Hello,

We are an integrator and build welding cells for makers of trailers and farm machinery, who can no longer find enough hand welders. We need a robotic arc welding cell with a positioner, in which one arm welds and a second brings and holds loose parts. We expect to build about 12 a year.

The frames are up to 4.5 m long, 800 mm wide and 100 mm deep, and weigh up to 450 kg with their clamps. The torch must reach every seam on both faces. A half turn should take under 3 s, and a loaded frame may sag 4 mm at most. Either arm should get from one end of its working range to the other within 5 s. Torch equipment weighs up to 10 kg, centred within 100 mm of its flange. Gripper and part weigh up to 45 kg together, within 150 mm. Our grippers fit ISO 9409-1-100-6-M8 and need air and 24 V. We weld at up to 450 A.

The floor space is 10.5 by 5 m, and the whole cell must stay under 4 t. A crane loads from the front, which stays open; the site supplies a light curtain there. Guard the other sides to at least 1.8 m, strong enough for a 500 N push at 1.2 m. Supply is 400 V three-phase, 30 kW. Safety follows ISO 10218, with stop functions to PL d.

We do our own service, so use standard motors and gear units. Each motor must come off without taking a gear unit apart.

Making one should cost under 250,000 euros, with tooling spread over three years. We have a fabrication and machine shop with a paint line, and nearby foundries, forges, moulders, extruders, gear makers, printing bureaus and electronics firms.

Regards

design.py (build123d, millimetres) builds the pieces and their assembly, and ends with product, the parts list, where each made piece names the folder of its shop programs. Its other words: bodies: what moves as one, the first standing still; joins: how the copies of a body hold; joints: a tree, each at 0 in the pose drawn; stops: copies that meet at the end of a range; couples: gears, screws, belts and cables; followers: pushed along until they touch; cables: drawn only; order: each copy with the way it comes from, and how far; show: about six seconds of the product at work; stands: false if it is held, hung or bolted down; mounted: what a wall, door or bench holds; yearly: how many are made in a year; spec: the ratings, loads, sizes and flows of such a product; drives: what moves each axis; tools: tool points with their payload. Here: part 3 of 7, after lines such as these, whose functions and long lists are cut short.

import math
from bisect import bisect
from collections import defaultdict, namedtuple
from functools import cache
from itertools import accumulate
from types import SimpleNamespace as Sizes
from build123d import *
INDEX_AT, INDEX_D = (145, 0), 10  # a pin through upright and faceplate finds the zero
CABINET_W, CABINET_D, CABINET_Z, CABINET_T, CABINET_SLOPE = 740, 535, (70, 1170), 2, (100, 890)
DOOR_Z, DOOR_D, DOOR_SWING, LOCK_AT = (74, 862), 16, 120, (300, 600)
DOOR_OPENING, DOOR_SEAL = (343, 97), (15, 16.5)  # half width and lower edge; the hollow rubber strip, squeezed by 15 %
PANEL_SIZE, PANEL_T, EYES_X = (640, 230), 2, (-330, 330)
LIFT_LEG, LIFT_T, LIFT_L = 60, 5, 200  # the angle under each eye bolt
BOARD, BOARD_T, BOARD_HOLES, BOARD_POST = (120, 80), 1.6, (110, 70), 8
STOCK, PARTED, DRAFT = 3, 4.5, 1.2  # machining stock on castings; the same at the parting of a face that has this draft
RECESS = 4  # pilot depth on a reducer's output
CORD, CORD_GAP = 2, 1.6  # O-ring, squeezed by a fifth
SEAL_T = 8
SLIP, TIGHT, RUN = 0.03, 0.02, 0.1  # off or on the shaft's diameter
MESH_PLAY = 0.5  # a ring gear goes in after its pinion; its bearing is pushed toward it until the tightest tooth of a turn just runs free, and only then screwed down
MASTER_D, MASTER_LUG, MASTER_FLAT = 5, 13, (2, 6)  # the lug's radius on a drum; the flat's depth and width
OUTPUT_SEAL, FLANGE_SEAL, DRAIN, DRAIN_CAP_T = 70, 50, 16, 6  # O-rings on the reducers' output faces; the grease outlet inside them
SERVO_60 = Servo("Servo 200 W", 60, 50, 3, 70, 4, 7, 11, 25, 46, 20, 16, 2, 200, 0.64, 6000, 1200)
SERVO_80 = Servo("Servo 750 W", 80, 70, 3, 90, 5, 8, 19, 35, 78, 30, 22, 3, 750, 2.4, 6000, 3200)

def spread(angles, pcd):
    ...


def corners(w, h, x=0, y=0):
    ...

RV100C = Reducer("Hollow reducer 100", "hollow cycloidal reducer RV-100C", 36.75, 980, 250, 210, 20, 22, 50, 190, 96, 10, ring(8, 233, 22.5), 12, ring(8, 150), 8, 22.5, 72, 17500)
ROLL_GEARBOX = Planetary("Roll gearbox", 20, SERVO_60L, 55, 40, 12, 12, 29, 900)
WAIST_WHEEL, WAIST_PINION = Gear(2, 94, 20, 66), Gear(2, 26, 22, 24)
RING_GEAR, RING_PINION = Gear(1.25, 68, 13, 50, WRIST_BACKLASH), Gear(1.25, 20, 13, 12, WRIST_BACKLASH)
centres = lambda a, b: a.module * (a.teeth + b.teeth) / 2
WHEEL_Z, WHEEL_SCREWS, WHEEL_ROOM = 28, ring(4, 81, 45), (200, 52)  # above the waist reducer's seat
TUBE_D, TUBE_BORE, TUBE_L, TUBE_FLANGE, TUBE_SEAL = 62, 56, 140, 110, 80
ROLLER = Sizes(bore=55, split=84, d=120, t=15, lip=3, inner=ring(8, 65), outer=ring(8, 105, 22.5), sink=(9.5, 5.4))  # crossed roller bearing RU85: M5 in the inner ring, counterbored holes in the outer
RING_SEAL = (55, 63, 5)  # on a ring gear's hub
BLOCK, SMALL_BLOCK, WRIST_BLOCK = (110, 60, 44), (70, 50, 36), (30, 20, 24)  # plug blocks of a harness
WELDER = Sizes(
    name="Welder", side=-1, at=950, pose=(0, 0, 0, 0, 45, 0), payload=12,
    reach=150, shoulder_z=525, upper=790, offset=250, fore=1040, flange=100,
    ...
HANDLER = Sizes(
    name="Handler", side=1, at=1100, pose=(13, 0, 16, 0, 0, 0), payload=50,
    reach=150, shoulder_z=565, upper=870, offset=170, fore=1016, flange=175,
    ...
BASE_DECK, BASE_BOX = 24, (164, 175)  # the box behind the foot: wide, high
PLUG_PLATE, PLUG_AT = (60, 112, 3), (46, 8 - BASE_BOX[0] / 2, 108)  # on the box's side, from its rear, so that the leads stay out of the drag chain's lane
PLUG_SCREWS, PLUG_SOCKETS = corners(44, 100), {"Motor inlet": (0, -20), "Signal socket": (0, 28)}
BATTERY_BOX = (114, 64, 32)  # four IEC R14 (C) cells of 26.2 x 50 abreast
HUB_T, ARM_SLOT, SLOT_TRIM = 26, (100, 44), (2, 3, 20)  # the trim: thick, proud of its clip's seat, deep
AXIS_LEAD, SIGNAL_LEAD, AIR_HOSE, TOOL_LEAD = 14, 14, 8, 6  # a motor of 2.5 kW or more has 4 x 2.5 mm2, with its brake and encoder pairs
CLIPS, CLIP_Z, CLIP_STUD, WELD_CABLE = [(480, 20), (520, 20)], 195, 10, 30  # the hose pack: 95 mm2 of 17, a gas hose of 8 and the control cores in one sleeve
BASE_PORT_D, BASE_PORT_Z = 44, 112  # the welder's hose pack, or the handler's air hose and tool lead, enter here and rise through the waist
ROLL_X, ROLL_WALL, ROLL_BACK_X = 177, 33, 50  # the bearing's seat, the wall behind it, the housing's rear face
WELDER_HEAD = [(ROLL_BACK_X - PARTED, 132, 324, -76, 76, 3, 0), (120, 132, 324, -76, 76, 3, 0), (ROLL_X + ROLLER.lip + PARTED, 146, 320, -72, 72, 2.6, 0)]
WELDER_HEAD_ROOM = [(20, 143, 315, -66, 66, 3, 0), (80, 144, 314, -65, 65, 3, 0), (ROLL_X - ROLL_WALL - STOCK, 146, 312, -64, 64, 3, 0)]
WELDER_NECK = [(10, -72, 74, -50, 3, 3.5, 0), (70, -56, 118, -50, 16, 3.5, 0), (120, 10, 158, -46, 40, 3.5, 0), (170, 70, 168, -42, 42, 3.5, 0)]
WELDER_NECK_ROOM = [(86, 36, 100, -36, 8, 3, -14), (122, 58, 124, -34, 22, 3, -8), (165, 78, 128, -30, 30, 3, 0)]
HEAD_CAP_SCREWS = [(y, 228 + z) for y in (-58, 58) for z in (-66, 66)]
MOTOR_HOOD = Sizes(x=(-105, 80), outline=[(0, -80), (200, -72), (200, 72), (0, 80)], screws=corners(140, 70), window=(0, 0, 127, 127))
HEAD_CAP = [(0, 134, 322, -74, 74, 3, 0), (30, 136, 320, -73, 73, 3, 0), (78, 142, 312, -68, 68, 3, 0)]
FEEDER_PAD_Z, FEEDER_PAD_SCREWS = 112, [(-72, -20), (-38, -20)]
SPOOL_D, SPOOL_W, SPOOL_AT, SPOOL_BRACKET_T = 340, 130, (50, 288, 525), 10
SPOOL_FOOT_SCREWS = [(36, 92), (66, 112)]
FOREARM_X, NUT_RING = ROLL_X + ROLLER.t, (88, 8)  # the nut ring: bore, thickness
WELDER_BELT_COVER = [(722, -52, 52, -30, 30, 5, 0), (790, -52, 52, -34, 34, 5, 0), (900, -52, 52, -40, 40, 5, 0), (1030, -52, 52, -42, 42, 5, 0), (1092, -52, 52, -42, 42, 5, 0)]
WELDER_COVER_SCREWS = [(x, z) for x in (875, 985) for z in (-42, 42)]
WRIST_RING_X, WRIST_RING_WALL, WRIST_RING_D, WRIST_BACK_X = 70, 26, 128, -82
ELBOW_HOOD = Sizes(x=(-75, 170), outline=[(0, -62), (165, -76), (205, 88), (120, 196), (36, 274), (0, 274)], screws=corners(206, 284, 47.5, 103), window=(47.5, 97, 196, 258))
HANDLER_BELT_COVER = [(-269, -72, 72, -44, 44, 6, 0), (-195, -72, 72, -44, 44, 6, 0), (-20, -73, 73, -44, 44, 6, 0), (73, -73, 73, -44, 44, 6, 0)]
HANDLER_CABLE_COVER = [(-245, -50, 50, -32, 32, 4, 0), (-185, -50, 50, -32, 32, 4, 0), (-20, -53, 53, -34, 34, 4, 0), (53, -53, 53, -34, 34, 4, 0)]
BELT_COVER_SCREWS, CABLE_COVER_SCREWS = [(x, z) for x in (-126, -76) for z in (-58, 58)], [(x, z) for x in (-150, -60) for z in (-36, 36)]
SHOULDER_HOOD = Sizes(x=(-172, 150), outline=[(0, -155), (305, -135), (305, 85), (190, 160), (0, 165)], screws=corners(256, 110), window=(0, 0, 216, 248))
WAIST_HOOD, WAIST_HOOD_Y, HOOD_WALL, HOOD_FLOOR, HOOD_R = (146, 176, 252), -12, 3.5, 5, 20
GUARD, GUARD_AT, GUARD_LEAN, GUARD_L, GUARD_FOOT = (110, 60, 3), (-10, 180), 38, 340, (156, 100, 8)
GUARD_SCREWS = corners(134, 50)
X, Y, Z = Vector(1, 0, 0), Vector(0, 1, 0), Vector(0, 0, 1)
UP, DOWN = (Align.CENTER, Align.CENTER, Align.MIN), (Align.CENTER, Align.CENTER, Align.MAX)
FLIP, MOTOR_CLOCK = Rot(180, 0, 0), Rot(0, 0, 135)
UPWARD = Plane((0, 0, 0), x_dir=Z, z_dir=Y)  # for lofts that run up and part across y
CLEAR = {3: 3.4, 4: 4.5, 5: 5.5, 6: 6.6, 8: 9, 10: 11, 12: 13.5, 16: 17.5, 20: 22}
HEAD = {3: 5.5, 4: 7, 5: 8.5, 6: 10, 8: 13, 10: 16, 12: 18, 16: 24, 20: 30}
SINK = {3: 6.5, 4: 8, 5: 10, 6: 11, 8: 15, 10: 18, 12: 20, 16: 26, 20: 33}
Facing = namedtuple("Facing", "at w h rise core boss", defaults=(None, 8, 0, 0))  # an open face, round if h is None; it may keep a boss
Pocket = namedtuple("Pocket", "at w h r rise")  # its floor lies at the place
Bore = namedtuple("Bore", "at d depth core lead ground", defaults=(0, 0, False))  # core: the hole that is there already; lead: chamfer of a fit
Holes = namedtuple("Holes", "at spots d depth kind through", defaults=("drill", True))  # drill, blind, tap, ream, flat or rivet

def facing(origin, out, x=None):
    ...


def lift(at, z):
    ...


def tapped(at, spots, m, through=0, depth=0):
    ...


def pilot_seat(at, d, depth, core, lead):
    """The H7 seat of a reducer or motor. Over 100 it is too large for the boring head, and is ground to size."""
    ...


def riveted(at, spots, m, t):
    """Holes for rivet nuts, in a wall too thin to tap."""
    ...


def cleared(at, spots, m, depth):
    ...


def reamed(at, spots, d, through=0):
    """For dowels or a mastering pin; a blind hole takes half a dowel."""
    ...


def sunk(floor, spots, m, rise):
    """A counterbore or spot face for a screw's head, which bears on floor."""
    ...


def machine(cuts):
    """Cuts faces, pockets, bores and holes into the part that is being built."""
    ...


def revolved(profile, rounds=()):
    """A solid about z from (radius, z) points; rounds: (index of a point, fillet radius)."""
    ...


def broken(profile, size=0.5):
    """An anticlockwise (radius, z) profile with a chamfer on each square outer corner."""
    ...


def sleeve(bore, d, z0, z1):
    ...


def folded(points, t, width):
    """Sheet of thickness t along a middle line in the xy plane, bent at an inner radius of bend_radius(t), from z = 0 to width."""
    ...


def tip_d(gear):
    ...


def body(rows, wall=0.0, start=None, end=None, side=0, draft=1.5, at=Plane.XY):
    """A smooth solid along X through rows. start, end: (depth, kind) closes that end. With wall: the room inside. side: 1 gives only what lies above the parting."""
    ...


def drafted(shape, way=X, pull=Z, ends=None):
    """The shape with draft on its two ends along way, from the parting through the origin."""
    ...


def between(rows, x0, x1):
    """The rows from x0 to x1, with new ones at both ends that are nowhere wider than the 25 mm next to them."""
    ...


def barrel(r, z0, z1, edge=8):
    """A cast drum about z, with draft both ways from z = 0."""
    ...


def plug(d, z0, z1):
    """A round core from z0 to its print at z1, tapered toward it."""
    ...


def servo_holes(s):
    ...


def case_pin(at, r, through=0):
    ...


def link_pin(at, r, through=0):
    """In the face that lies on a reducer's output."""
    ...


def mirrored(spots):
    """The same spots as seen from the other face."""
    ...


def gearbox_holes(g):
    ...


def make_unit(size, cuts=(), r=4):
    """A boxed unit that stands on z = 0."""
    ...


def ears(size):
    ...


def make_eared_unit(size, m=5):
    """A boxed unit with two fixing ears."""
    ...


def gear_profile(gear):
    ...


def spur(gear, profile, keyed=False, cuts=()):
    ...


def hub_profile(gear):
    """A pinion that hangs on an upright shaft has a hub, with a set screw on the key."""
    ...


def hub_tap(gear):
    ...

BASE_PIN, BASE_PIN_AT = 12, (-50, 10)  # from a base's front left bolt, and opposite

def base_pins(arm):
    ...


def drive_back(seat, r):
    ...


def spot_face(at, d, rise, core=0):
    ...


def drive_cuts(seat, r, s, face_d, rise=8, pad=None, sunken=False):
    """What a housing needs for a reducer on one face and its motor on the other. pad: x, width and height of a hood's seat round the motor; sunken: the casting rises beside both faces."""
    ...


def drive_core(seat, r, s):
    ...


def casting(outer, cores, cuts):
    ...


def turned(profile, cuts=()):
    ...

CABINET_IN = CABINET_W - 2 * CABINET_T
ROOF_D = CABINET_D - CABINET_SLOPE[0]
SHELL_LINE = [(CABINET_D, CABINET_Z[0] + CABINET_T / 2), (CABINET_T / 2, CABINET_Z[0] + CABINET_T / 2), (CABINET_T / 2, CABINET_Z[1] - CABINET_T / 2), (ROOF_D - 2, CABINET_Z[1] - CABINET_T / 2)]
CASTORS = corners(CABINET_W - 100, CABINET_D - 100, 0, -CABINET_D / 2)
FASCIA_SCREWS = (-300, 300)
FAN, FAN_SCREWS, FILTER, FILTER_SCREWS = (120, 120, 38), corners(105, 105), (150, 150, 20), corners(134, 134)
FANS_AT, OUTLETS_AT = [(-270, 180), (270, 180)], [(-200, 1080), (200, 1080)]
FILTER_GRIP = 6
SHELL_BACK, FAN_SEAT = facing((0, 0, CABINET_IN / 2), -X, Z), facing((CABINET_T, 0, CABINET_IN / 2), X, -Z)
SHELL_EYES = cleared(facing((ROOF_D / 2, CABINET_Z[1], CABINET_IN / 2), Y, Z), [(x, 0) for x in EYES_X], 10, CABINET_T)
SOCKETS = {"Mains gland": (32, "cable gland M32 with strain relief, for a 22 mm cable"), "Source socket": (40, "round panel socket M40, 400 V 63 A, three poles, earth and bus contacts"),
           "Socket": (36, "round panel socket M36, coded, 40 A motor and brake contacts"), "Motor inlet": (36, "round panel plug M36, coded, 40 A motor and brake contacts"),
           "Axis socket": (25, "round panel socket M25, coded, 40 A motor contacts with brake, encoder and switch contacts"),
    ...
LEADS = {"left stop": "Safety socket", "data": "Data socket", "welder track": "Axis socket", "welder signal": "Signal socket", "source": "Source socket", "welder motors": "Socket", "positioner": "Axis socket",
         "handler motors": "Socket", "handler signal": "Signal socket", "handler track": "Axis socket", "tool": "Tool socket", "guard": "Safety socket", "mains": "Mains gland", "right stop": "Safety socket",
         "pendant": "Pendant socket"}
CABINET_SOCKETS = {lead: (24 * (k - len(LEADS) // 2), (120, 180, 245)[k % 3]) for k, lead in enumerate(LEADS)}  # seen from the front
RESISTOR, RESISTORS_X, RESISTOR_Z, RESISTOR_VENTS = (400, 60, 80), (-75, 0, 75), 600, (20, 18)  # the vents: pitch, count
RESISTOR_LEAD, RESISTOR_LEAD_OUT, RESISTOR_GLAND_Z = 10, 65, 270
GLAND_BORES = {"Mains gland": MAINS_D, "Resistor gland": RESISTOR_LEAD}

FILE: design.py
def make_filter():
    """Louvred housing; its mat is not drawn."""
    with BuildPart() as part:
        add(make_unit(FILTER, [cleared(Pos(0, 0, FILTER_GRIP), FILTER_SCREWS, 4, FILTER_GRIP), sunk(Pos(0, 0, FILTER_GRIP), FILTER_SCREWS, 4, FILTER[2] - FILTER_GRIP)]))
        Box(*FAN[:2], FILTER[2] - 3, align=UP, mode=Mode.SUBTRACT)
        with GridLocations(0, 12, 1, 10):
            Box(FAN[0] - 6, 7, FILTER[2], align=UP, mode=Mode.SUBTRACT)
    return part.part


def make_cabinet_shell():
    """Floor, back and roof."""
    with BuildPart() as part:
        add(folded(SHELL_LINE, CABINET_T, CABINET_IN))
        machine(shell_cuts())
    return part.part


def on_back(spots):
    """Spots that are given from the front, as seen from behind."""
    return [(-x, z) for x, z in spots]


def shell_cuts():
    roof, floor = facing((ROOF_D - 22, CABINET_Z[1], CABINET_IN / 2), Y, Z), facing((0, CABINET_Z[0], CABINET_IN / 2), -Y, Z)
    vents = on_back(FANS_AT + OUTLETS_AT)
    return [riveted(roof, [(x, 0) for x in FASCIA_SCREWS], 4, CABINET_T), cleared(floor, CASTORS, 12, CABINET_T), SHELL_EYES, Holes(SHELL_BACK, vents, FAN[0] - 4, CABINET_T),
            riveted(FAN_SEAT, [(x + u, z + v) for x, z in FANS_AT for u, v in FAN_SCREWS], 4, CABINET_T), riveted(SHELL_BACK, [(x + u, z + v) for x, z in vents for u, v in FILTER_SCREWS], 4, CABINET_T),
            *(Holes(SHELL_BACK, on_back([CABINET_SOCKETS[lead]]), SOCKETS[kind][0] + 0.5, CABINET_T) for lead, kind in LEADS.items()),
            riveted(SHELL_BACK, on_back([(x, RESISTOR_Z + u) for x in RESISTORS_X for u, _ in ears(RESISTOR)]), 5, CABINET_T),
            Holes(SHELL_BACK, on_back([(x, RESISTOR_GLAND_Z) for x in RESISTORS_X]), SOCKETS["Resistor gland"][0] + 0.5, CABINET_T)]


def make_eye_bolt():
    """DIN 580 M10."""
    with BuildPart() as part:
        add(revolved([(0, -17), (5, -17), (5, 0), (12.5, 0), (12.5, 5), (7, 9), (0, 9)]))
        with Locations((0, 0, 22.5)):
            Torus(17.5, 5, rotation=(0, 90, 0))
    return part.part


def make_cabinet_side():
    with BuildPart() as part:
        with BuildSketch():
            Polygon((0, CABINET_Z[0]), (CABINET_D, CABINET_Z[0]), (CABINET_D, CABINET_SLOPE[1] - 1), (ROOF_D - 1, CABINET_Z[1]), (0, CABINET_Z[1]), align=None)
        extrude(amount=CABINET_T)
    return part.part


SILL, SILL_T = 50, 3
SILL_Z = CABINET_SLOPE[1] - SILL - 2
SILL_CUTS = [riveted(facing((0, SILL - 15, CABINET_IN / 2), -X, Z), [(x, 0) for x in FASCIA_SCREWS], 4, SILL_T)]


def angle(leg, t, length, cuts=()):
    with BuildPart() as part:
        with BuildSketch():
            Polygon((0, 0), (leg, 0), (leg, t), (t, t), (t, leg), (0, leg), align=None)
        extrude(amount=length)
        machine(cuts)
    return part.part


def make_sill():
    return angle(SILL, SILL_T, CABINET_IN, SILL_CUTS)


LIFT_CUTS = [cleared(facing((CABINET_IN / 2 - EYES_X[1], 0, LIFT_L / 2), -Y), [(0, 0)], 10, LIFT_T)]


def make_lifting_angle():
    """Stitch-welded into the corner of roof and side, it leads an eye bolt's pull into both."""
    return angle(LIFT_LEG, LIFT_T, LIFT_L, LIFT_CUTS)


def make_door_frame():
    """Frames the opening under the sill; the door's seal bears on its face, and the lock's cam behind it."""
    half, low = DOOR_OPENING
    with BuildPart() as part:
        with BuildSketch() as outline:
            Polygon((-CABINET_IN / 2, CABINET_Z[0] + CABINET_T), (CABINET_IN / 2, CABINET_Z[0] + CABINET_T), (CABINET_IN / 2, SILL_Z), (half, SILL_Z), (half, low), (-half, low), (-half, SILL_Z), (-CABINET_IN / 2, SILL_Z), align=None)
            fillet(outline.vertices().filter_by(lambda v: abs(v.Y - low) < 1), 6)
        extrude(amount=SILL_T)
    return part.part


def make_door_seal():
    """z = 0 lies on the door's inside."""
    (half, low), (width, high), top = DOOR_OPENING, DOOR_SEAL, SILL_Z + 5
    with BuildPart() as part:
        with BuildSketch():
            with Locations((0, (low + top) / 2)):
                RectangleRounded(2 * (half + 1 + width), top - low + 2 * (1 + width), width + 2)
                RectangleRounded(2 * (half + 1), top - low + 2, 2, mode=Mode.SUBTRACT)
        extrude(amount=-high)
    return part.part


FASCIA_LINE = [(CABINET_D + CABINET_T / 2, DOOR_Z[1] + 2), (CABINET_D + CABINET_T / 2, CABINET_SLOPE[1]), (ROOF_D + CABINET_T / 2, CABINET_Z[1] + CABINET_T / 2), (ROOF_D - 32, CABINET_Z[1] + CABINET_T / 2)]
SLOPE = (Vector(FASCIA_LINE[2]) - Vector(FASCIA_LINE[1])).normalized()
PANEL_PLACE = lift(facing((Vector(FASCIA_LINE[1]) + Vector(FASCIA_LINE[2]) + Z * CABINET_W) / 2, Vector(SLOPE.Y, -SLOPE.X, 0), -Z), CABINET_T / 2)
PANEL_SCREWS = corners(PANEL_SIZE[0] - 20, PANEL_SIZE[1] - 20)

BUTTONS = {"Stop button": ((270, 65), "emergency stop button 22 mm, two break contacts, 24 V", "#c0201c plastic"),
           "Start button": ((40, 55), "push button 22 mm, one make contact, 24 V", "green plastic"), "Reset button": ((-20, 40), "push button 22 mm, one make contact, 24 V", "white plastic"),
           "Mode switch": ((120, 60), "key switch 22 mm, teach or automatic, two channels, 24 V", "black plastic"), "Power lamp": ((190, 60), "LED lamp 22 mm, 24 V", "white plastic")}
FASCIA_CUTS = [riveted(PANEL_PLACE, PANEL_SCREWS, 4, CABINET_T),
               cleared(facing((ROOF_D - 22, CABINET_Z[1] + CABINET_T, CABINET_W / 2), Y, Z), [(x, 0) for x in FASCIA_SCREWS], 4, CABINET_T),
               cleared(facing((CABINET_D + CABINET_T, SILL_Z + SILL - 15, CABINET_W / 2), X, Z), [(x, 0) for x in FASCIA_SCREWS], 4, CABINET_T)]


def make_fascia():
    with BuildPart() as part:
        add(folded(FASCIA_LINE, CABINET_T, CABINET_W))
        with BuildSketch(Plane(PANEL_PLACE)):
            RectangleRounded(PANEL_SIZE[0] - 40, PANEL_SIZE[1] - 40, 6)
        extrude(amount=-CABINET_T, mode=Mode.SUBTRACT)
        machine(FASCIA_CUTS)
    return part.part


def make_operator_panel():
    with BuildPart() as part:
        with BuildSketch():
            RectangleRounded(*PANEL_SIZE, 6)
            with Locations(*PANEL_SCREWS):
                Circle(CLEAR[4] / 2, mode=Mode.SUBTRACT)
            with Locations(*(spot for spot, *_ in BUTTONS.values())):
                Circle(11.15, mode=Mode.SUBTRACT)  # IEC 60947-5-1, 22 mm
        extrude(amount=PANEL_T)
    return part.part


def make_button(d, high):
    with BuildPart() as part:
        add(revolved([(0, -45), (10, -45), (10, -14), (11, -14), (11, 0), (14.5, 0), (14.5, high - 8), (d / 2, high - 7), (d / 2, high), (0, high)], [(8, 3)]))
    return part.part


DOOR_W, DOOR_H = CABINET_W - 16, DOOR_Z[1] - DOOR_Z[0]
DOOR_LINE = [(-DOOR_W / 2 + 1, 0), (-DOOR_W / 2 + 1, 1 - DOOR_D), (DOOR_W / 2 - 1, 1 - DOOR_D), (DOOR_W / 2 - 1, 0)]
LOCK_PLACE = facing((LOCK_AT[0], -DOOR_D, LOCK_AT[1] - DOOR_Z[0]), -Y, X)
LOCK_SCREWS = [(-26, 35), (26, -35)]
DOOR_CUTS = [cleared(LOCK_PLACE, LOCK_SCREWS, 4, CABINET_T), Holes(LOCK_PLACE, [(0, 0)], 16, CABINET_T)]


def make_door():
    with BuildPart() as part:
        add(folded(DOOR_LINE, CABINET_T, DOOR_H))
        machine(DOOR_CUTS)
    return part.part


HINGE_R, HINGE_L, HINGE_TAB, HINGE_Z = 7, 40, 3, (200, 740)
HINGE_STOP = (32, 6)  # reach, thickness: the wing that the open door's face meets


def make_hinge_half(pin):
    """Weld-on hinge: the lower half has a tab for the frame, the pin and the stop; the upper one is welded to the door."""
    with BuildPart() as part:
        if pin:
            add(revolved([(0, -HINGE_L), (HINGE_R, -HINGE_L), (HINGE_R, 0), (3, 0), (3, 22), (4.5, 22), (4.5, 26), (0, 26)]))
            with Locations((HINGE_TAB, 0, -HINGE_L)):
                Box(HINGE_TAB, 30, HINGE_L, align=(Align.MAX, Align.MIN, Align.MIN))
            (reach, t), face = HINGE_STOP, -DOOR_D / 2
            with BuildSketch(Plane.XY.rotated((0, 0, -DOOR_SWING))):
                Polygon((-4, 0), (-4, face - t), (reach, face - t), (reach, face), (4, face), (4, 0), align=None)
            extrude(amount=-HINGE_L)
        else:
            add(revolved([(3.05, 0.05), (HINGE_R, 0.05), (HINGE_R, HINGE_L), (0, HINGE_L), (0, 26.1), (4.6, 26.1), (4.6, 21.9), (3.05, 21.9)]))
            with Locations((5, 0, 0.05)):
                Box(HINGE_R - 1, 6, HINGE_L - 0.05, align=(Align.MIN, Align.CENTER, Align.MIN))
    return part.part


def make_lock_plate():
    with BuildPart() as part:
        add(make_unit((90, 100, 8), [cleared(Pos(0, 0, 8), LOCK_SCREWS, 4, 8), Holes(Pos(0, 0, 8), [(0, 0)], 12.1, 8)], 8))
    return part.part


# The main switch stands on the chassis, and its shaft ends in a slot of the lock's cam. The cam holds the door when on and when off, where the knob takes padlocks, and lets go only beyond.
# The open door takes the knob off the shaft, so that nothing on it is live and it can't switch on
LOCK_OFF, LOCK_OPEN, LOCK_CAM, LOCK_CAM_T, LOCK_REACH, LOCK_HUB = 90, 150, DOOR_D + SILL_T + 0.8, 4, 61, (36, 18)
MAIN_SWITCH, SWITCH_BLADE = (90, 64, 70), (30, 6, 14)


def make_lock_handle():
    with BuildPart() as part:
        add(revolved([(0, -LOCK_CAM), (6, -LOCK_CAM), (6, -2.1), (7.5, -2.1), (7.5, -0.1), (6, -0.1), (6, 8.1), (28, 8.1), (26, 16), (0, 16)]))
        with Locations((0, 0, 16)):
            Box(14, 56, 16, align=UP)
    return part.part


def make_lock_cam():
    with BuildPart() as part:
        with BuildSketch(Plane.XY.offset(-LOCK_CAM)):
            with BuildLine():
                rim = CenterArc((0, 0), LOCK_REACH, -LOCK_OFF - 5, LOCK_OFF + 10)
                Polyline(rim @ 1, (0, 0), rim @ 0)
            make_face()
        extrude(amount=LOCK_CAM_T, dir=-Z)
        with Locations((0, 0, -LOCK_CAM)):
            Cylinder(LOCK_HUB[0] / 2, LOCK_HUB[1], align=DOWN)
        with Locations((0, 0, -LOCK_CAM - LOCK_CAM_T)):
            Box(SWITCH_BLADE[1] + 2, LOCK_HUB[0], LOCK_HUB[1], align=DOWN, mode=Mode.SUBTRACT)
    return part.part


def make_main_switch():
    with BuildPart() as part:
        add(make_eared_unit(MAIN_SWITCH))
        add(switch_journal(RUN / 2), mode=Mode.SUBTRACT)
    return part.part


def switch_journal(play):
    top = MAIN_SWITCH[2]
    return revolved([(0, top - 40 - play), (8 + play, top - 40 - play), (8 + play, top - 30 + play), (5 + play, top - 30 + play), (5 + play, top + 2), (0, top + 2)])


def make_switch_shaft():
    with BuildPart() as part:
        add(switch_journal(0))
        with Locations((0, 0, MAIN_SWITCH[2] + 2)):
            Box(SWITCH_BLADE[1], SWITCH_BLADE[1], SWITCH_SHAFT_L - MAIN_SWITCH[2] - 2, align=UP)
        with Locations((0, 0, SWITCH_SHAFT_L)):
            Box(*SWITCH_BLADE, align=DOWN)
    return part.part


PENDANT, CRADLE_AT, CRADLE_H, CRADLE_W = (190, 280, 56), (-250, 560), (200, 55), 220  # the pendant stands in a cradle on the cabinet's right side
CRADLE_LINE = [(PENDANT[2] + 4 * CABINET_T, CRADLE_H[1]), (PENDANT[2] + 4 * CABINET_T, -CABINET_T / 2), (CABINET_T / 2, -CABINET_T / 2), (CABINET_T / 2, CRADLE_H[0])]


def make_pendant_cradle():
    with BuildPart() as part:
        add(folded(CRADLE_LINE, CABINET_T, CRADLE_W))
    return part.part


def make_pendant():
    """Lies on its back: screen, jog keys and stop button."""
    width, length, t = PENDANT
    with BuildPart() as part:
        add(make_unit(PENDANT, [Pocket(Pos(0, 35, t - 2), width - 40, 110, 3, 2), Holes(Pos(0, 0, t), [(26 * k - 65, y) for k in range(6) for y in (-55, -85)], 18, 1, "flat", False)], 20))
        add(Pos(width / 2 - 32, length / 2 - 25, t) * make_button(32, 20))
    return part.part


CHASSIS_Z, CHASSIS_D, CHASSIS_T, CHASSIS_W = (290, 990), 30, 2.5, 700
SWITCH_SHAFT_L = CABINET_D + DOOR_D - CHASSIS_D - LOCK_CAM - LOCK_CAM_T - 4
CHASSIS_LINE = [(CABINET_T, CHASSIS_Z[0]), (CHASSIS_D - CHASSIS_T / 2, CHASSIS_Z[0]), (CHASSIS_D - CHASSIS_T / 2, CHASSIS_Z[1]), (CABINET_T, CHASSIS_Z[1])]
CHASSIS_FACE = facing((CHASSIS_D, 0, CHASSIS_W / 2), X, -Z)
UNITS = {"Arm amplifier": ((270, 230, 240), [(-170, 420), (170, 420)], "six-axis servo amplifier 400 V, 16 A and 40 A peak an axis, with brake outputs and braking chopper", 24000),
         "Axis amplifier": ((170, 150, 220), [(-238, 625)], "three-axis servo amplifier 400 V, 40 A peak an axis, with brake outputs and braking chopper", 11000),
         "Processor": ((150, 150, 180), [(-42, 625)], "robot controller rack, 15 axes, 24 V 3 A, with pendant, Ethernet and tool ports", 4500),
         "Safety controller": ((90, 110, 120), [(116, 625)], "safety controller PL e, 24 V 1 A: eight two-channel inputs, monitored start, contactor feedback, safe axis limits, two outputs", 700),
         "Power supply": ((110, 125, 125), [(104, 925)], "power supply 400 V to 24 V 40 A", 2200),
         "Circuit protector": ((48, 130, 120), [(222, 625)], "eight-channel electronic circuit breaker 24 V, set to 12 A, 2 x 4 A, 3 x 2 A and 2 x 1 A", 450),
         "Breaker": ((90, 130, 80), [(-240, 770)], "circuit breaker 400 V 50 A", 1400),
         "Fuse holder": ((54, 80, 70), [(100, 770)], "three-pole fuse holder 400 V with 6 A fuses", 200),
         "Contactor": ((70, 110, 110), [(-120, 770), (0, 770)], "four-pole contactor 400 V 63 A with mirror contact, coil 24 V 4 W", 1100),
         "Branch breakers": ((216, 80, 70), [(-100, 935)], "four three-pole breakers 400 V on a 63 A busbar: 40 A, 25 A, 25 A and 16 A", 1500)}
BOARD_AT, BATTERY_AT, EARTH_AT, LUG_T, LUG_REACH, LUG_H = (220, 770), (260, 935), [(-325, 772), (-325, 798)], 2, 14, 16
DOOR_STUD = facing((-300, CABINET_T - DOOR_D, 640), Y)
CHASSIS_CUTS = [riveted(CHASSIS_FACE, [(x + u, z) for size, spots, *_ in UNITS.values() for x, z in spots for u, _ in ears(size)], 5, CHASSIS_T), riveted(CHASSIS_FACE, corners(*BOARD_HOLES, *BOARD_AT), 3, CHASSIS_T),
                riveted(CHASSIS_FACE, [*EARTH_AT, *((BATTERY_AT[0] + u, BATTERY_AT[1]) for u, _ in ears(BATTERY_BOX)), *((LOCK_AT[0], LOCK_AT[1] + u) for u, _ in ears(MAIN_SWITCH))], 5, CHASSIS_T)]


def make_earth_lug():
    with BuildPart() as part:
        with BuildSketch():
            SlotCenterPoint((LUG_REACH / 2, 0), (0, 0), 12)
            Circle(CLEAR[5] / 2, mode=Mode.SUBTRACT)
        extrude(amount=LUG_T)
        with Locations((LUG_REACH, 0)):
            Cylinder(4.5, LUG_H, align=UP)
    return part.part


def make_earth_stud():
    with BuildPart() as part:
        add(revolved([(0, 0), (6, 0), (6, 4), (4.5, 4), (4.5, 12), (0, 12)]))
    return part.part


def make_chassis():
    with BuildPart() as part:
        add(folded(CHASSIS_LINE, CHASSIS_T, CHASSIS_W))
        machine(CHASSIS_CUTS)
    return part.part


def make_relay_board():
    with BuildPart() as part:
        with BuildSketch():
            Rectangle(*BOARD)
            with Locations(*corners(*BOARD_HOLES)):
                Circle(1.6, mode=Mode.SUBTRACT)
        extrude(amount=BOARD_T)
    return part.part


def make_spacer():
    return turned(sleeve(3.2, 6, 0, BOARD_POST))


def make_castor():
    """Braked castor with an M12 stem; z = 0 is the top of its plate."""
    high = CABINET_Z[0]
    with BuildPart() as part:
        Cylinder(6, 16, align=UP)
        Cylinder(24, 10, align=DOWN)
        with Locations((0, -15, -10), (0, 15, -10)):
            Box(24, 4, high - 30, align=DOWN)
        with Locations((0, 0, 28 - high)):
            Cylinder(28, 26, rotation=(90, 0, 0))
    return part.part


def make_nut(m, high):
    with BuildPart() as part:
        with BuildSketch():
            RegularPolygon(HEAD[m] / 2, 6, major_radius=False)
            Circle(m / 2, mode=Mode.SUBTRACT)
        extrude(amount=high)
    return part.part


def make_ring_nut(m):
    with BuildPart() as part:
        with BuildSketch():
            RegularPolygon(m / 2 + 2.5, 8, major_radius=False)
            Circle(m / 2, mode=Mode.SUBTRACT)
        extrude(amount=6)
    return part.part


def make_socket(name):
    """Round panel connector with its key, or a lead's gland, or an air coupling."""
    r = SOCKETS[name][0] / 2
    with BuildPart() as part:
        add(revolved([(0, -15), (r, -15), (r, 0), (r + 4, 0), (r + 4, 5), (r + 1, 5), (r + 1, 30), (0, 30)]))
        if name in GLAND_BORES:
            Hole(GLAND_BORES[name] / 2)
        elif name == "Air coupling":
            Hole(AIR_HOSE / 2 - 1)
        else:
            with Locations((0, r + 1, 18)):
                Box(4, 4, 24)
    return part.part


# ---------------------------------------------------------------- Arms: base, turret and upper arm
def base_top(arm):
    return arm.deck_z - arm.waist.out_z


def base_rear(arm):
    return -arm.foot / 2 - arm.box


def plug_face(arm):
    return facing((base_rear(arm) + PLUG_AT[0], *PLUG_AT[1:]), -Y, X)


def battery_pad(arm):
    return Pos(base_rear(arm) + 40, 0, BASE_BOX[1] - STOCK) * Rot(0, 0, 90)


def base_body(arm):
    top, (low, high) = base_top(arm) + RECESS + STOCK, arm.base_r
    with BuildPart() as part:
        with BuildSketch(Plane.XY.offset(-STOCK)):
            RectangleRounded(arm.foot, arm.foot, 35)
        extrude(amount=arm.foot_t + STOCK, taper=2)
        add(revolved([(0, -STOCK), (low, -STOCK), (high, top), (0, top)], [(2, 12)]))
        with BuildSketch(Plane.XY.offset(-STOCK)):
            with Locations((base_rear(arm), 0)):
                RectangleRounded(170, BASE_BOX[0], 14, align=(Align.MIN, Align.CENTER))
        extrude(amount=BASE_BOX[1] + STOCK, taper=2)
    return part.part


def base_cores(arm):
    roof, (low, high), hole = base_top(arm) - BASE_DECK - 2, arm.base_r, TUBE_BORE / 2 - STOCK
    with BuildPart() as core:
        add(revolved([(0, -30), (low - arm.base_wall - 1, -30), (low - arm.base_wall, -STOCK), (high - arm.base_wall, roof), (hole, roof), (hole - 2, roof + 65), (0, roof + 65)], [(3, 12)]))
        with BuildSketch(Plane.XY.offset(-STOCK)) as duct:
            with Locations((base_rear(arm) + 22, 0)):
                RectangleRounded(140, BASE_BOX[0] - 52, 12, align=(Align.MIN, Align.CENTER))
        extrude(duct.sketch, BASE_BOX[1] - 22, dir=Z, taper=1.5)
        extrude(duct.sketch, 25, dir=-Z, taper=2)
    return [core.part]


def base_port(arm):
    return facing((0, -arm.port_r, BASE_PORT_Z), -Y, X)


def base_cuts(arm):
    r, top, bolts = arm.waist, Pos(0, 0, base_top(arm)), corners(arm.bolts, arm.bolts)
    return [Facing(FLIP * Pos(-arm.box / 2, 0), arm.foot + arm.box + 10, arm.foot + 10), cleared(FLIP, bolts, arm.bolt, arm.foot_t),
            sunk(lift(FLIP, BASE_DECK - base_top(arm)), r.out_holes, r.out_m, 5), reamed(FLIP, mirrored(base_pins(arm)), BASE_PIN),
            Facing(lift(top, RECESS), 2 * arm.base_r[1] + 6, core=44), pilot_seat(lift(top, RECESS), r.out_d, RECESS, 44, 0.8), Bore(top, TUBE_FLANGE, RECESS, 44, 0.5),
            Bore(lift(top, -RECESS), TUBE_BORE, BASE_DECK, 44), cleared(top, r.out_holes, r.out_m, BASE_DECK), sunk(Pos(0, 0, arm.foot_t - 2), bolts, arm.bolt, 4),
            Pocket(battery_pad(arm), BASE_BOX[0] + 10, BATTERY_BOX[1] + 4, 11, 6), tapped(battery_pad(arm), ears(BATTERY_BOX), 5), Holes(battery_pad(arm), [(0, 0)], 8, 24),
            Pocket(plug_face(arm) * Pos(-14, 10), PLUG_PLATE[0] + 36, PLUG_PLATE[1] + 24, 11, 10), Pocket(lift(plug_face(arm), -24), 48, 88, 12, 24), tapped(plug_face(arm), PLUG_SCREWS, 5),
            spot_face(base_port(arm), BASE_PORT_D + 8, 8), Bore(base_port(arm), BASE_PORT_D, arm.base_wall + 4),
            link_pin(top, r), reamed(lift(top, RECESS) if arm is WELDER else Pos(0, 0, BASE_BOX[1]), [arm.master], INDEX_D)]


def make_welder_base():
    return casting(base_body(WELDER), base_cores(WELDER), base_cuts(WELDER))


def make_handler_base():
    return casting(base_body(HANDLER), base_cores(HANDLER), base_cuts(HANDLER))


def make_plug_plate():
    with BuildPart() as part:
        with BuildSketch():
            RectangleRounded(*PLUG_PLATE[:2], 8)
            with Locations(*PLUG_SCREWS):
                Circle(CLEAR[5] / 2, mode=Mode.SUBTRACT)
            for name, spot in PLUG_SOCKETS.items():
                with Locations(spot):
                    Circle(SOCKETS[name][0] / 2 + 0.25, mode=Mode.SUBTRACT)
        extrude(amount=PLUG_PLATE[2])
    return part.part


TUBE_PROFILE = broken([(TUBE_BORE / 2, 0), ((TUBE_FLANGE - RUN) / 2, 0), ((TUBE_FLANGE - RUN) / 2, RECESS - CORD_GAP), (TUBE_FLANGE / 2 - 3, RECESS - CORD_GAP), (TUBE_FLANGE / 2 - 3, RECESS),
                       (TUBE_D / 2, RECESS), (TUBE_D / 2, TUBE_L), (TUBE_BORE / 2, TUBE_L)])


def make_cable_tube():
    return turned(TUBE_PROFILE)


WHEEL_PILOT = RV100C.bore
WHEEL_PROFILE = broken([(WHEEL_PILOT / 2, 0), (tip_d(WAIST_WHEEL) / 2, 0), (tip_d(WAIST_WHEEL) / 2, WAIST_WHEEL.width), (48, WAIST_WHEEL.width), (48, WAIST_WHEEL.width - 7), (WAIST_WHEEL.bore / 2, WAIST_WHEEL.width - 7), (WAIST_WHEEL.bore / 2, RECESS), (WHEEL_PILOT / 2, RECESS)])
WHEEL_CUTS = [cleared(Pos(0, 0, WAIST_WHEEL.width - 7), WHEEL_SCREWS, 6, WAIST_WHEEL.width - 7 - RECESS)]


def make_waist_wheel():
    return spur(WAIST_WHEEL, WHEEL_PROFILE, cuts=WHEEL_CUTS)


def make_waist_pinion():
    return spur(WAIST_PINION, hub_profile(WAIST_PINION), True, [hub_tap(WAIST_PINION)])


def deck_top(arm):
    return arm.deck_z + arm.waist.wall


def waist_seat(arm):
    return Pos(0, 0, arm.deck_z) * Rot(0, 0, arm.waist_motor) * FLIP


def waist_pad(arm):
    return Pos(*spread([arm.waist_motor], 2 * centres(WAIST_WHEEL, WAIST_PINION))[0], deck_top(arm))


def shoulder_seat(arm):
    return facing((arm.reach, arm.side * arm.shoulder_y, arm.shoulder_z), Y * arm.side, -X)


def block_pad(arm):
    return Pos(*arm.block_at[:2], deck_top(arm)) * Rot(0, 0, arm.block_at[2])


def past_parting(seat):
    return seat.position.Y * math.copysign(1, Plane(seat).z_dir.Y)


def master_r(r):
    return r.d / 2 + 16


def master_hole(seat, r, way):
    """Through a lug on the drum, above it for way = 1 and below it for -1."""
    return reamed(Pos(0, 0, way * master_r(r)) * lift(seat, -1), [(0, 0)], INDEX_D, max(past_parting(seat) + 1, 30))


def cross_barrel(seat, r, way):
    """The drum round a reducer whose axis runs across the parting y = 0, with its mastering lug."""
    out, hole = past_parting(seat), master_hole(seat, r, way)
    return lift(seat, -out) * barrel(r.d / 2 + 10, out - r.wall - STOCK, out + STOCK) + lift(hole.at, 1 - out) * barrel(MASTER_LUG, out - 1 - hole.depth, out - 1, 3)


def turret_body(arm):
    low, high = arm.deck_z - 6, deck_top(arm) + 6.5
    with BuildPart() as part:
        with BuildSketch(Plane.XY.offset(low)) as plan:
            for x, width, y in arm.lobes:
                with BuildSketch(mode=Mode.PRIVATE) as lobe:
                    Polygon((x - width / 2 - 10, 0), (x + width / 2 + 10, 0), (x + width / 2, y), (x - width / 2, y), align=None)
                    fillet(lobe.vertices().filter_by(lambda v: abs(v.Y) > 1), 32)
                add(lobe.face() if y > 0 else -lobe.face())
            Circle(arm.deck_r)
        extrude(plan.sketch, high - low, dir=Z)
        chamfer(part.faces().sort_by(Axis.Z)[0].edges(), 10)
        add(drafted(part.part, Z, Y), mode=Mode.REPLACE)
        add(body(arm.pedestal, at=UPWARD))
        add(cross_barrel(shoulder_seat(arm), arm.shoulder, 1))
    return part.part


def turret_cores(arm):
    r, room, hole = arm.waist, WHEEL_ROOM[0] / 2 - STOCK, TUBE_D / 2 - 2
    step, roof, pilot = r.back + CORD_GAP - STOCK, WHEEL_ROOM[1] - STOCK, r.pilot / 2 - STOCK
    waist = revolved([(0, -36), (pilot - 1, -32), (pilot, -6), (pilot, step), (room, step), (room, roof), (hole, roof), (hole, r.wall + 30), (0, r.wall + 32)])
    return [Pos(0, 0, arm.deck_z) * waist + body(arm.pedestal_room, start=(12, "dome"), end=(20, "dome"), at=Plane.XZ), drive_core(shoulder_seat(arm), arm.shoulder, arm.shoulder_servo)]


def hood_ears():
    return [(0, WAIST_HOOD_Y + side * (WAIST_HOOD[1] / 2 + 8)) for side in (-1, 1)]


def eye_holes(arm):
    """For the eye bolts that the arm is lifted by"""
    return tapped(Pos(0, 0, arm.deck_z) * FLIP, [(x, -y) for x, y in arm.eyes], 12, arm.waist.wall + 7)


DECK_TAP = 12  # stays out of the grease under the deck
TURRET_CLIP = facing((0, 2 - WELDER.deck_r, WELDER.deck_z + WELDER.waist.wall / 2), -Y, X)  # on the rim, under the upper arm's swing


def turret_cuts(arm):
    r, seat, pad, top, step = arm.waist, waist_seat(arm), waist_pad(arm), Pos(0, 0, deck_top(arm)), arm.waist.back + CORD_GAP
    motor_step = arm.waist_servo.nose + CORD_GAP
    cuts = [Facing(Pos(0, 0, arm.deck_z) * FLIP, 2 * arm.deck_r + 10, 2 * max(abs(y) for *_, y in arm.lobes) + 10),
            pilot_seat(seat, r.pilot, step, WHEEL_ROOM[0] - 8, 0.8), Bore(lift(seat, -step), WHEEL_ROOM[0], WHEEL_ROOM[1] - step - 4, WHEEL_ROOM[0] - 8), spot_face(lift(seat, -WHEEL_ROOM[1]), WHEEL_ROOM[0], 4, TUBE_D - 6),
            Bore(lift(seat, -WHEEL_ROOM[1]), TUBE_SEAL, SEAL_T + 1, TUBE_D - 6, 0.5), Bore(lift(seat, -WHEEL_ROOM[1]), TUBE_D + 2, r.wall - WHEEL_ROOM[1] + 8, TUBE_D - 6), tapped(seat, r.case_holes, r.case_m),
            Pocket(block_pad(arm), BLOCK[0] + 40, BLOCK[1] + 6, 11, 8), tapped(block_pad(arm), ears(BLOCK), 5), eye_holes(arm),
            case_pin(seat, r), reamed(eye_holes(arm).at, mirrored([arm.master]), INDEX_D, eye_holes(arm).depth), master_hole(shoulder_seat(arm), arm.shoulder, 1)]
    if arm is WELDER:
        cuts += [Pocket(pad, 138, 138, 20, 8), Pocket(top * Pos(SPOOL_AT[0], 135), 76, 124, 11, 8), tapped(top, SPOOL_FOOT_SCREWS, 8, depth=DECK_TAP), sunk(TURRET_CLIP, [(0, 0)], 16, 3), tapped(TURRET_CLIP, [(0, 0)], 6),
                 *drive_cuts(shoulder_seat(arm), arm.shoulder, arm.shoulder_servo, arm.shoulder.d + 26, 30, sunken=True)]
    else:
        back = drive_back(shoulder_seat(arm), arm.shoulder)
        cuts += [Pocket(pad * Pos(0, WAIST_HOOD_Y), WAIST_HOOD[0] + 2, WAIST_HOOD[1] + 36, 14, 8), tapped(pad, hood_ears(), 5),
                 Pocket(top * Pos(*GUARD_AT), GUARD_FOOT[0] + 4, GUARD_FOOT[1] + 4, 11, 8), tapped(top * Pos(*GUARD_AT), GUARD_SCREWS, 8),
                 *drive_cuts(shoulder_seat(arm), arm.shoulder, arm.shoulder_servo, arm.shoulder.d + 26, 34, (0, 350, 334), True), tapped(back, SHOULDER_HOOD.screws, 5)]
    return cuts + [pilot_seat(pad, arm.waist_servo.pilot, motor_step, 0, 0.5), Bore(lift(pad, -motor_step), tip_d(WAIST_PINION) + 8, r.wall - WHEEL_Z + 2.5 - motor_step), tapped(pad, servo_holes(arm.waist_servo), 8, depth=DECK_TAP),
                   sunk(top, arm.nipples, 6, 8), tapped(top, arm.nipples, 6, depth=8), Holes(top, arm.nipples, 5, r.wall - WHEEL_ROOM[1])]


def make_welder_turret():
    return casting(turret_body(WELDER), turret_cores(WELDER), turret_cuts(WELDER))


def make_handler_turret():
    return casting(turret_body(HANDLER), turret_cores(HANDLER), turret_cuts(HANDLER))


# An upper arm lies along x from the shoulder's axis, with z outward from the arm's middle plane.
def hubs(arm):
    return [(0, arm.shoulder_y + arm.shoulder.out_z, arm.shoulder), (arm.upper, arm.elbow_y + arm.elbow.out_z, arm.elbow)]


def upper_arm_body(arm):
    rows = arm.arm
    with BuildPart() as part:
        add(body(rows, start=(rows[0][2], "z"), end=(rows[-1][2], "z")))
        for x, z, r in hubs(arm):
            face = z - RECESS - STOCK
            add(Pos(x, 0, 0) * revolved([(0, face), (r.out_d / 2 + 9, face), (r.out_d / 2 + 12, rows[0][6]), (0, rows[0][6])], [(1, 4)]))
    return part.part


SLOT_DRAFT = 1.5


def slot_size(depth):
    """A harness slot, so far under the seat of its clip."""
    return [size + 2 * depth * math.tan(math.radians(SLOT_DRAFT)) for size in ARM_SLOT]


def slot_places(arm, beyond=0):
    return [facing((x + end * beyond, 0, z), Z * way) for end, (x, way, z) in zip((-1, 1), arm.arm_slots)]


def harness_clips(arm):
    """One at each slot, toward its joint: the harness lies still between them, and all movement is in the loops outside."""
    return slot_places(arm, ARM_SLOT[0] / 2 + 15)


def make_slot_trim():
    wall, proud, deep = SLOT_TRIM
    with BuildPart() as part:
        for inset, mode in ((0, Mode.ADD), (2 * wall, Mode.SUBTRACT)):
            with BuildSketch(Plane.XY.offset(-deep)) as outline:
                SlotOverall(*(size - inset for size in slot_size(deep)))
            extrude(outline.sketch, deep + proud, dir=Z, taper=SLOT_DRAFT, mode=mode)
    return part.part


def upper_arm_cores(arm):
    mid, outside = arm.arm[0][6], max(row[4] for row in arm.arm) + 25
    with BuildPart() as room:
        add(body(between(arm.arm, *arm.arm_room), arm.arm_wall, (26, "flat"), (22, "flat")))
        for x, way, z in arm.arm_slots:
            with BuildSketch(Plane.XY.offset(mid)) as slot:
                with Locations((x, 0)):
                    SlotOverall(*slot_size(abs(z - mid)))
            extrude(slot.sketch, outside - mid, dir=Z * way, taper=SLOT_DRAFT)
    recesses = []
    for x, z, r in hubs(arm):
        radius, floor = math.hypot(*r.out_holes[0]) + SINK[r.out_m] / 2 + 4, z + HUB_T + 2
        recesses.append(Pos(x, 0, 0) * revolved([(0, floor), (radius, floor), (radius + 2, outside - 25), (radius + 1, outside), (0, outside)], [(1, 3)]))
    return [room.part, *recesses]


def hub_ports(arm):
    """The reducers' grease outlets"""
    return [Holes(Pos(x, 0, z) * FLIP, [(0, 0)], DRAIN, HUB_T + 2) for x, z, _ in hubs(arm)]


def upper_arm_cuts(arm):
    cuts = hub_ports(arm)
    for (x, z, r), way in zip(hubs(arm), (1, -1)):
        face, pin_x = Pos(x, 0, z - RECESS) * FLIP, x + way * master_r(r)
        skin = between(arm.arm, pin_x, pin_x + 25)[0][3]
        cuts += [Facing(face, r.out_d + 26), pilot_seat(face, r.out_d, RECESS, 0, 0.8), Bore(lift(face, -RECESS), OUTPUT_SEAL, CORD_GAP),
                 cleared(lift(face, -RECESS), r.out_holes, r.out_m, HUB_T + 2), sunk(Pos(x, 0, z + HUB_T), r.out_holes, r.out_m, 4),
                 link_pin(lift(face, -RECESS), r), reamed(Pos(pin_x, 0, skin - 3) * FLIP, [(0, 0)], INDEX_D, arm.arm_wall + 6)]
    for at in harness_clips(arm):
        cuts += [sunk(at, [(0, 0)], 16, 4), tapped(at, [(0, 0)], 6, arm.arm_wall)]
    return cuts + ([sunk(Pos(0, 0, CLIP_Z), CLIPS, 16, 4), tapped(Pos(0, 0, CLIP_Z), CLIPS, 6, 11)] if arm is WELDER else [])


def make_welder_upper_arm():
    return casting(upper_arm_body(WELDER), upper_arm_cores(WELDER), upper_arm_cuts(WELDER))


def make_handler_upper_arm():
    return casting(upper_arm_body(HANDLER), upper_arm_cores(HANDLER), upper_arm_cuts(HANDLER))


def clip_h(d):
    return d / 2 + 5


def make_clip(d):
    """Opens on a hinge, and its rubber lining grips a cable of d along x; drawn shut"""
    with BuildPart() as part:
        add(revolved([(0, -CLIP_STUD), (3, -CLIP_STUD), (3, 0), (8, 0), (8, 8), (0, 8)]))
        with BuildSketch(Plane.YZ):
            with Locations((0, clip_h(d))):
                Circle(d / 2 + 4)
        extrude(amount=9, both=True)
        with Locations((0, 0, clip_h(d))):
            Cylinder(d / 2, 20, rotation=(0, 90, 0), mode=Mode.SUBTRACT)
    return part.part


# ---------------------------------------------------------------- Hoods and covers (each stands on z = 0)
# A motor's plug goes on through its hood's port, which a split grommet then closes round the lead
Port = namedtuple("Port", "at d lead")
SHOULDER_WALL = [Vector(0, v, d) for d, v in SHOULDER_HOOD.outline[:2]]
SHOULDER_RISE = (SHOULDER_WALL[1] - SHOULDER_WALL[0]) / SHOULDER_WALL[1].Z
MOTOR_PORT = Port(facing((MOTOR_HOOD.x[1], 0, WELDER.elbow_servo.stator), X), 50, 8)
SHOULDER_PORT = Port(facing(SHOULDER_WALL[0] + SHOULDER_RISE * HANDLER.shoulder_servo.stator, X.cross(SHOULDER_RISE).normalized()), 80, AXIS_LEAD)
WAIST_PORT = Port(facing((0, WAIST_HOOD_Y - WAIST_HOOD[1] / 2, HANDLER.waist_servo.stator), -Y), 60, AXIS_LEAD)


def port_hole(port):
    return Holes(lift(port.at, 1), [(0, 0)], port.d, HOOD_WALL + 1)


def hood(sizes, opening):
    """A faceted shell with a flange in its open side, screwed through holes in the shell; opening: the cut for its cable."""
    with BuildPart() as part:
        for wall, floor, mode in ((0, 0, Mode.ADD), (HOOD_WALL, HOOD_FLOOR, Mode.SUBTRACT)):
            with BuildPart(mode=mode) as block:
                with BuildSketch(Plane.YZ.offset(sizes.x[0] + wall)):
                    Polygon(*[(v, d) for d, v in sizes.outline[::-1]], align=None)
                    if wall:
                        offset(amount=-wall, kind=Kind.INTERSECTION)
                        split(bisect_by=Plane.XZ.offset(-floor), keep=Keep.BOTTOM)
                extrude(amount=sizes.x[1] - sizes.x[0] - 2 * wall, dir=X)
                fillet(block.edges().filter_by(lambda e: e.center().Z > floor + 1), HOOD_R - wall)
        with BuildSketch():
            with Locations(sizes.window[:2]):
                RectangleRounded(*sizes.window[2:], 6)
        extrude(amount=HOOD_FLOOR, mode=Mode.SUBTRACT)
        machine([cleared(Pos(0, 0, HOOD_FLOOR), sizes.screws, 5, HOOD_FLOOR), sunk(Pos(0, 0, HOOD_FLOOR), sizes.screws, 6, 340), opening])
    return part.part


def make_motor_hood():
    return hood(MOTOR_HOOD, port_hole(MOTOR_PORT))


def make_shoulder_hood():
    return hood(SHOULDER_HOOD, port_hole(SHOULDER_PORT))


ELBOW_CLIP, ELBOW_NOTCH, ELBOW_BLOCK = (10, -50), 40, (40, 24)  # the hood is notched, and goes on over the plugged and clamped harness


def make_elbow_hood():
    return hood(ELBOW_HOOD, Pocket(facing((ELBOW_CLIP[0], ELBOW_CLIP[1] + 25, 0), -Y), ELBOW_NOTCH, 2 * ELBOW_NOTCH, 16, 50))


def make_waist_hood():
    with BuildPart() as part:
        for wall, mode in ((0, Mode.ADD), (HOOD_WALL, Mode.SUBTRACT)):
            with BuildPart(mode=mode) as block:
                with Locations((0, WAIST_HOOD_Y)):
                    Box(WAIST_HOOD[0] - 2 * wall, WAIST_HOOD[1] - 2 * wall, WAIST_HOOD[2] - wall, align=UP)
                fillet(block.edges().filter_by(lambda e: e.center().Z > 1), HOOD_R - wall)
        with Locations(*hood_ears()):
            Box(26, 17, HOOD_FLOOR, align=UP)
        machine([cleared(Pos(0, 0, HOOD_FLOOR), hood_ears(), 5, HOOD_FLOOR), port_hole(WAIST_PORT)])
    return part.part


COVER_WALL, COVER_GRIP = 3, 8


def cover(rows, screws, start, end):
    """A domed half shell with a sunk boss for each screw."""
    with BuildPart() as part:
        add(body(rows, side=1, start=start, end=end))
        with BuildPart(mode=Mode.SUBTRACT):
            add(body(rows, COVER_WALL, side=1, start=start, end=end))
            with Locations(*screws):
                Cylinder(6.5, 200, mode=Mode.SUBTRACT)
        machine([cleared(Pos(0, 0, COVER_GRIP), screws, 4, COVER_GRIP), sunk(Pos(0, 0, COVER_GRIP), screws, 4, 60)])
    return part.part


def make_welder_belt_cover():
    return cover(WELDER_BELT_COVER, WELDER_COVER_SCREWS, (24, "flat"), (52, "z"))

def make_handler_belt_cover():
    return cover(HANDLER_BELT_COVER, BELT_COVER_SCREWS, (18, "flat"), (73, "z"))


def make_cable_cover():
    return cover(HANDLER_CABLE_COVER, CABLE_COVER_SCREWS, (26, "flat"), (53, "z"))


CAP_PORT = (46, 232)


def make_head_cap():
    with BuildPart() as part:
        add(body(HEAD_CAP, end=(16, "flat"), draft=0, at=UPWARD))
        with BuildPart(mode=Mode.SUBTRACT):
            add(body([(-2, *HEAD_CAP[0][1:]), *HEAD_CAP[1:]], COVER_WALL, end=(16, "flat"), draft=0, at=UPWARD))
            with Locations(*cap_spots(HEAD_CAP_SCREWS)):
                Cylinder(9, 200, mode=Mode.SUBTRACT)
        top = Pos(0, 0, HEAD_CAP[-1][0])
        machine([cleared(Pos(0, 0, COVER_GRIP), cap_spots(HEAD_CAP_SCREWS), 4, COVER_GRIP), sunk(Pos(0, 0, COVER_GRIP), cap_spots(HEAD_CAP_SCREWS), 4, 80),
                 Holes(top, [(WELDER.offset, 0)], 54, 8), Holes(top, cap_spots([CAP_PORT]), 26, 12)])
    return part.part


def cap_spots(spots):
    return [(z, y) for y, z in spots]


def cheek(x0, x1, r, corner, y0, y1):
    """A side arm of a wrist, round about its axis at x1, with draft on both faces."""
    lean = 0.02 * r
    with BuildPart() as part:
        with BuildSketch(Plane.XZ.offset(-y1)) as outline:
            with Locations((x0, 0)):
                Rectangle(x1 - x0, 2 * r, align=(Align.MIN, Align.CENTER))
            fillet(outline.vertices().group_by(Axis.X)[0], corner)
            with Locations((x1, 0)):
                Circle(r)
        extrude(amount=y1 - y0)
        fillet(part.faces().sort_by(Axis.Y)[0 if y0 > 0 else -1].edges(), 7)
        with BuildSketch(Plane.YZ.offset(x0 - 1)):
            Polygon((y0, 0), (y0 + lean, -r - 1), (y1 - lean, -r - 1), (y1, 0), (y1 - lean, r + 1), (y0 + lean, r + 1), align=None)
        extrude(amount=x1 + r + 2 - x0, mode=Mode.INTERSECT)
    return part.part


def belt_plate_screws(s):
    return corners(s.side + 20, s.side - 10)


def belt_plate_cuts(s):
    t = BELT_PLATE_T[s.screw]
    return [Holes(Pos(0, 0, t), [(0, 0)], s.pilot, t, "ream"), tapped(Pos(0, 0, t), servo_holes(s), s.screw, t)]


BELT_PLATE_T, BELT_TAKE_UP = {4: 5, 5: 6}, 3  # by the motor's screws; each way


def belt_plate(s):
    """Carries a pitch motor; its slots set the belt's tension."""
    with BuildPart() as part:
        with BuildSketch():
            RectangleRounded(s.side + 36 + 2 * BELT_TAKE_UP, s.side + 8, 8)
            with Locations(*belt_plate_screws(s)):
                SlotOverall(CLEAR[4] + 2 * BELT_TAKE_UP, CLEAR[4], mode=Mode.SUBTRACT)
        extrude(amount=BELT_PLATE_T[s.screw])
        machine(belt_plate_cuts(s))
    return part.part


def make_small_belt_plate():
    return belt_plate(SERVO_60)


def make_large_belt_plate():
    return belt_plate(SERVO_80)


def motor_window(at, s, depth):
    return [Pocket(lift(at, -depth), s.side + 2 * BELT_TAKE_UP, s.side + 2 * BELT_TAKE_UP, 11, depth), tapped(at, belt_plate_screws(s), 4)]


ACCESS_CAP_T = 10


def plug_access(at, s, below, d):
    """A pitch motor's socket looks down at this capped hole, through which its angled plug goes on"""
    return Holes(facing(lift(at, -s.stator).position - Z * below, -Z), [(0, 0)], d, ACCESS_CAP_T + 2)


def side_lug(x, length, r):
    """On the right of a roll axis, for a mastering hole at radius r"""
    with BuildPart() as part:
        with BuildSketch(Plane.YZ.offset(x)):
            SlotCenterPoint((10 - r, 0), (-r, 0), 16)
        extrude(amount=length)
    return drafted(part.part)


ALONG_X, ALONG_Y = facing((0, 0, 0), X, Y), facing((0, 0, 0), Y)


# ---------------------------------------------------------------- Welder: elbow, forearm and hollow wrist
def elbow_seat(arm):
    return facing((0, arm.side * arm.elbow_y, 0), Y * arm.side, -X)


RING_WEB, RING_O_RING = 3, 96  # the web between the pinion's room and the bearing keeps the seat whole, for the O-ring in its edge
RING_ROOM, RING_CENTRES, RING_NIPPLE = (92, RING_WEB + RING_GEAR.width + 3), centres(RING_GEAR, RING_PINION), (-41, 0)
ROLL_MASTER, PITCH_MASTER, LUG_L = 66, (-62, 14), 14
ROLL_SCREWS = ROLLER.outer[1:-1]  # the gearhead covers the other two
ROLL_SEAT = facing((ROLL_X, 0, WELDER.offset), X, -Z)
SPIN_SEAT = facing((WRIST_RING_X, 0, 0), X, -Y)


def hollow_stage_cuts(seat, wall, face):
    """Seat of a crossed roller bearing, with the ring gear's room behind it and the pinion's on +x. The sealed bearing, an O-ring under it and a lip seal shut the room, and a nipple fills it."""
    front, floor, back = lift(seat, ROLLER.lip), lift(seat, -RING_ROOM[1]), lift(seat * FLIP, wall)
    return [Facing(front, face, face), Bore(front, ROLLER.d + MESH_PLAY, ROLLER.lip, 44, 0.5), Bore(seat, *RING_ROOM, 44), Bore(floor, *RING_SEAL[1:], 44, 0.5), Bore(floor, RING_SEAL[0] + 2, wall - RING_ROOM[1] + 6, 44),
            Bore(seat, RING_O_RING, CORD_GAP, RING_ROOM[0]), Holes(back, [(RING_CENTRES, 0)], 32, wall - RING_WEB, "flat", False),
            sunk(back, [RING_NIPPLE], 6, 7), tapped(back, [RING_NIPPLE], 6, wall - RING_ROOM[1])]


def welder_elbow_body():
    with BuildPart() as part:
        add(cross_barrel(elbow_seat(WELDER), WELDER.elbow, -1))
        add(body(WELDER_NECK, at=UPWARD))
        add(drafted(body(WELDER_HEAD, at=Plane.XZ), pull=Y))
        with BuildSketch(Plane.XZ) as lug:
            with Locations((-50, FEEDER_PAD_Z + STOCK + 1)):
                RectangleRounded(74, 100, 8, align=(Align.CENTER, Align.MAX))
        extrude(lug.sketch, 44, dir=-Y, taper=2)
        extrude(lug.sketch, 5, dir=Y, taper=2)
    return part.part


def welder_elbow_cores():
    room = drafted(body(WELDER_HEAD_ROOM, at=Plane.XZ), pull=Y) + body(WELDER_NECK_ROOM, start=(14, "dome"), at=UPWARD) + Pos(0, 0, WELDER.offset) * ALONG_X * plug(RING_GEAR.bore - 3, 100, ROLL_X + 35)
    return [room, drive_core(elbow_seat(WELDER), WELDER.elbow, WELDER.elbow_servo)]


ROLL_MOTOR_SEAT = lift(ROLL_SEAT * FLIP, ROLL_WALL) * Pos(RING_CENTRES, 0)
HEAD_BACK = facing((ROLL_BACK_X, 0, 0), -X, Z)
WELDER_ELBOW_CUTS = [*drive_cuts(elbow_seat(WELDER), WELDER.elbow, WELDER.elbow_servo, WELDER.elbow.d + 24, 46, (-12, 196, 166)), tapped(drive_back(elbow_seat(WELDER), WELDER.elbow), MOTOR_HOOD.screws, 5),
                     Pocket(HEAD_BACK * Pos(230, 0), 198, 160, 30, 45), tapped(HEAD_BACK, cap_spots(HEAD_CAP_SCREWS), 4),
                     spot_face(ROLL_MOTOR_SEAT, 84, 6), Bore(ROLL_MOTOR_SEAT, ROLL_GEARBOX.pilot, ROLL_GEARBOX.nose + 1, 0, 0.5), tapped(ROLL_MOTOR_SEAT, gearbox_holes(ROLL_GEARBOX), 4),
                     *hollow_stage_cuts(ROLL_SEAT, ROLL_WALL, 214), cleared(ROLL_SEAT, ROLL_SCREWS, 5, ROLL_WALL), sunk(lift(ROLL_SEAT * FLIP, ROLL_WALL), ROLL_SCREWS, 5, 7),
                     Pocket(Pos(-56, -20, FEEDER_PAD_Z), 86, 64, 11, 6), tapped(Pos(0, 0, FEEDER_PAD_Z), FEEDER_PAD_SCREWS, 8),
                     master_hole(elbow_seat(WELDER), WELDER.elbow, -1), reamed(lift(ROLL_SEAT, ROLLER.lip), [(0, -ROLL_MASTER)], MASTER_D)]


def make_welder_elbow():
    return casting(welder_elbow_body(), welder_elbow_cores(), WELDER_ELBOW_CUTS)


RING_SPIGOT, RING_PILOT, RING_GRIP = ROLLER.t + RECESS, ROLLER.bore - 0.2, 8.5  # the pilot leads the bearing on, and enters a drilled hole
RING_FRONT, RING_END = -RING_WEB - 1, -RING_ROOM[1] - RING_SEAL[2]
RING_BACK = RING_FRONT - RING_GEAR.width
RING_GEAR_PROFILE = broken([(RING_GEAR.bore / 2, RING_END), (RING_SEAL[0] / 2, RING_END), (RING_SEAL[0] / 2, RING_BACK), (tip_d(RING_GEAR) / 2, RING_BACK), (tip_d(RING_GEAR) / 2, RING_FRONT), (38, RING_FRONT), (38, 0),
                            ((ROLLER.bore - TIGHT) / 2, 0), ((ROLLER.bore - TIGHT) / 2, ROLLER.t - 1), (RING_PILOT / 2, ROLLER.t), (RING_PILOT / 2, RING_SPIGOT), (RING_GEAR.bore / 2, RING_SPIGOT)], 0.4)
RING_GEAR_CUTS = [cleared(lift(FLIP, -RING_BACK), ROLLER.inner, 5, -RING_BACK), Holes(lift(FLIP, -RING_BACK), ROLLER.inner, HEAD[5] + 0.5, -RING_BACK - RING_GRIP, "flat", False)]
RING_SCREW = (5, 35, 10.5)  # size, length, thread


def make_ring_gear():
    return spur(RING_GEAR, RING_GEAR_PROFILE, cuts=RING_GEAR_CUTS)


def make_ring_pinion():
    return spur(RING_PINION, gear_profile(RING_PINION), True)


NUT_RING_CUTS = [tapped(Pos(0, 0, NUT_RING[1]), ROLL_SCREWS, 5, NUT_RING[1])]


def make_nut_ring():
    """The forearm covers the roll bearing's counterbores, so the screws come from the elbow and draw this ring onto the bearing."""
    with BuildPart() as part:
        with BuildSketch():
            Circle(ROLLER.d / 2)
            Circle(NUT_RING[0] / 2, mode=Mode.SUBTRACT)
        extrude(amount=NUT_RING[1])
        machine(NUT_RING_CUTS)
    return part.part
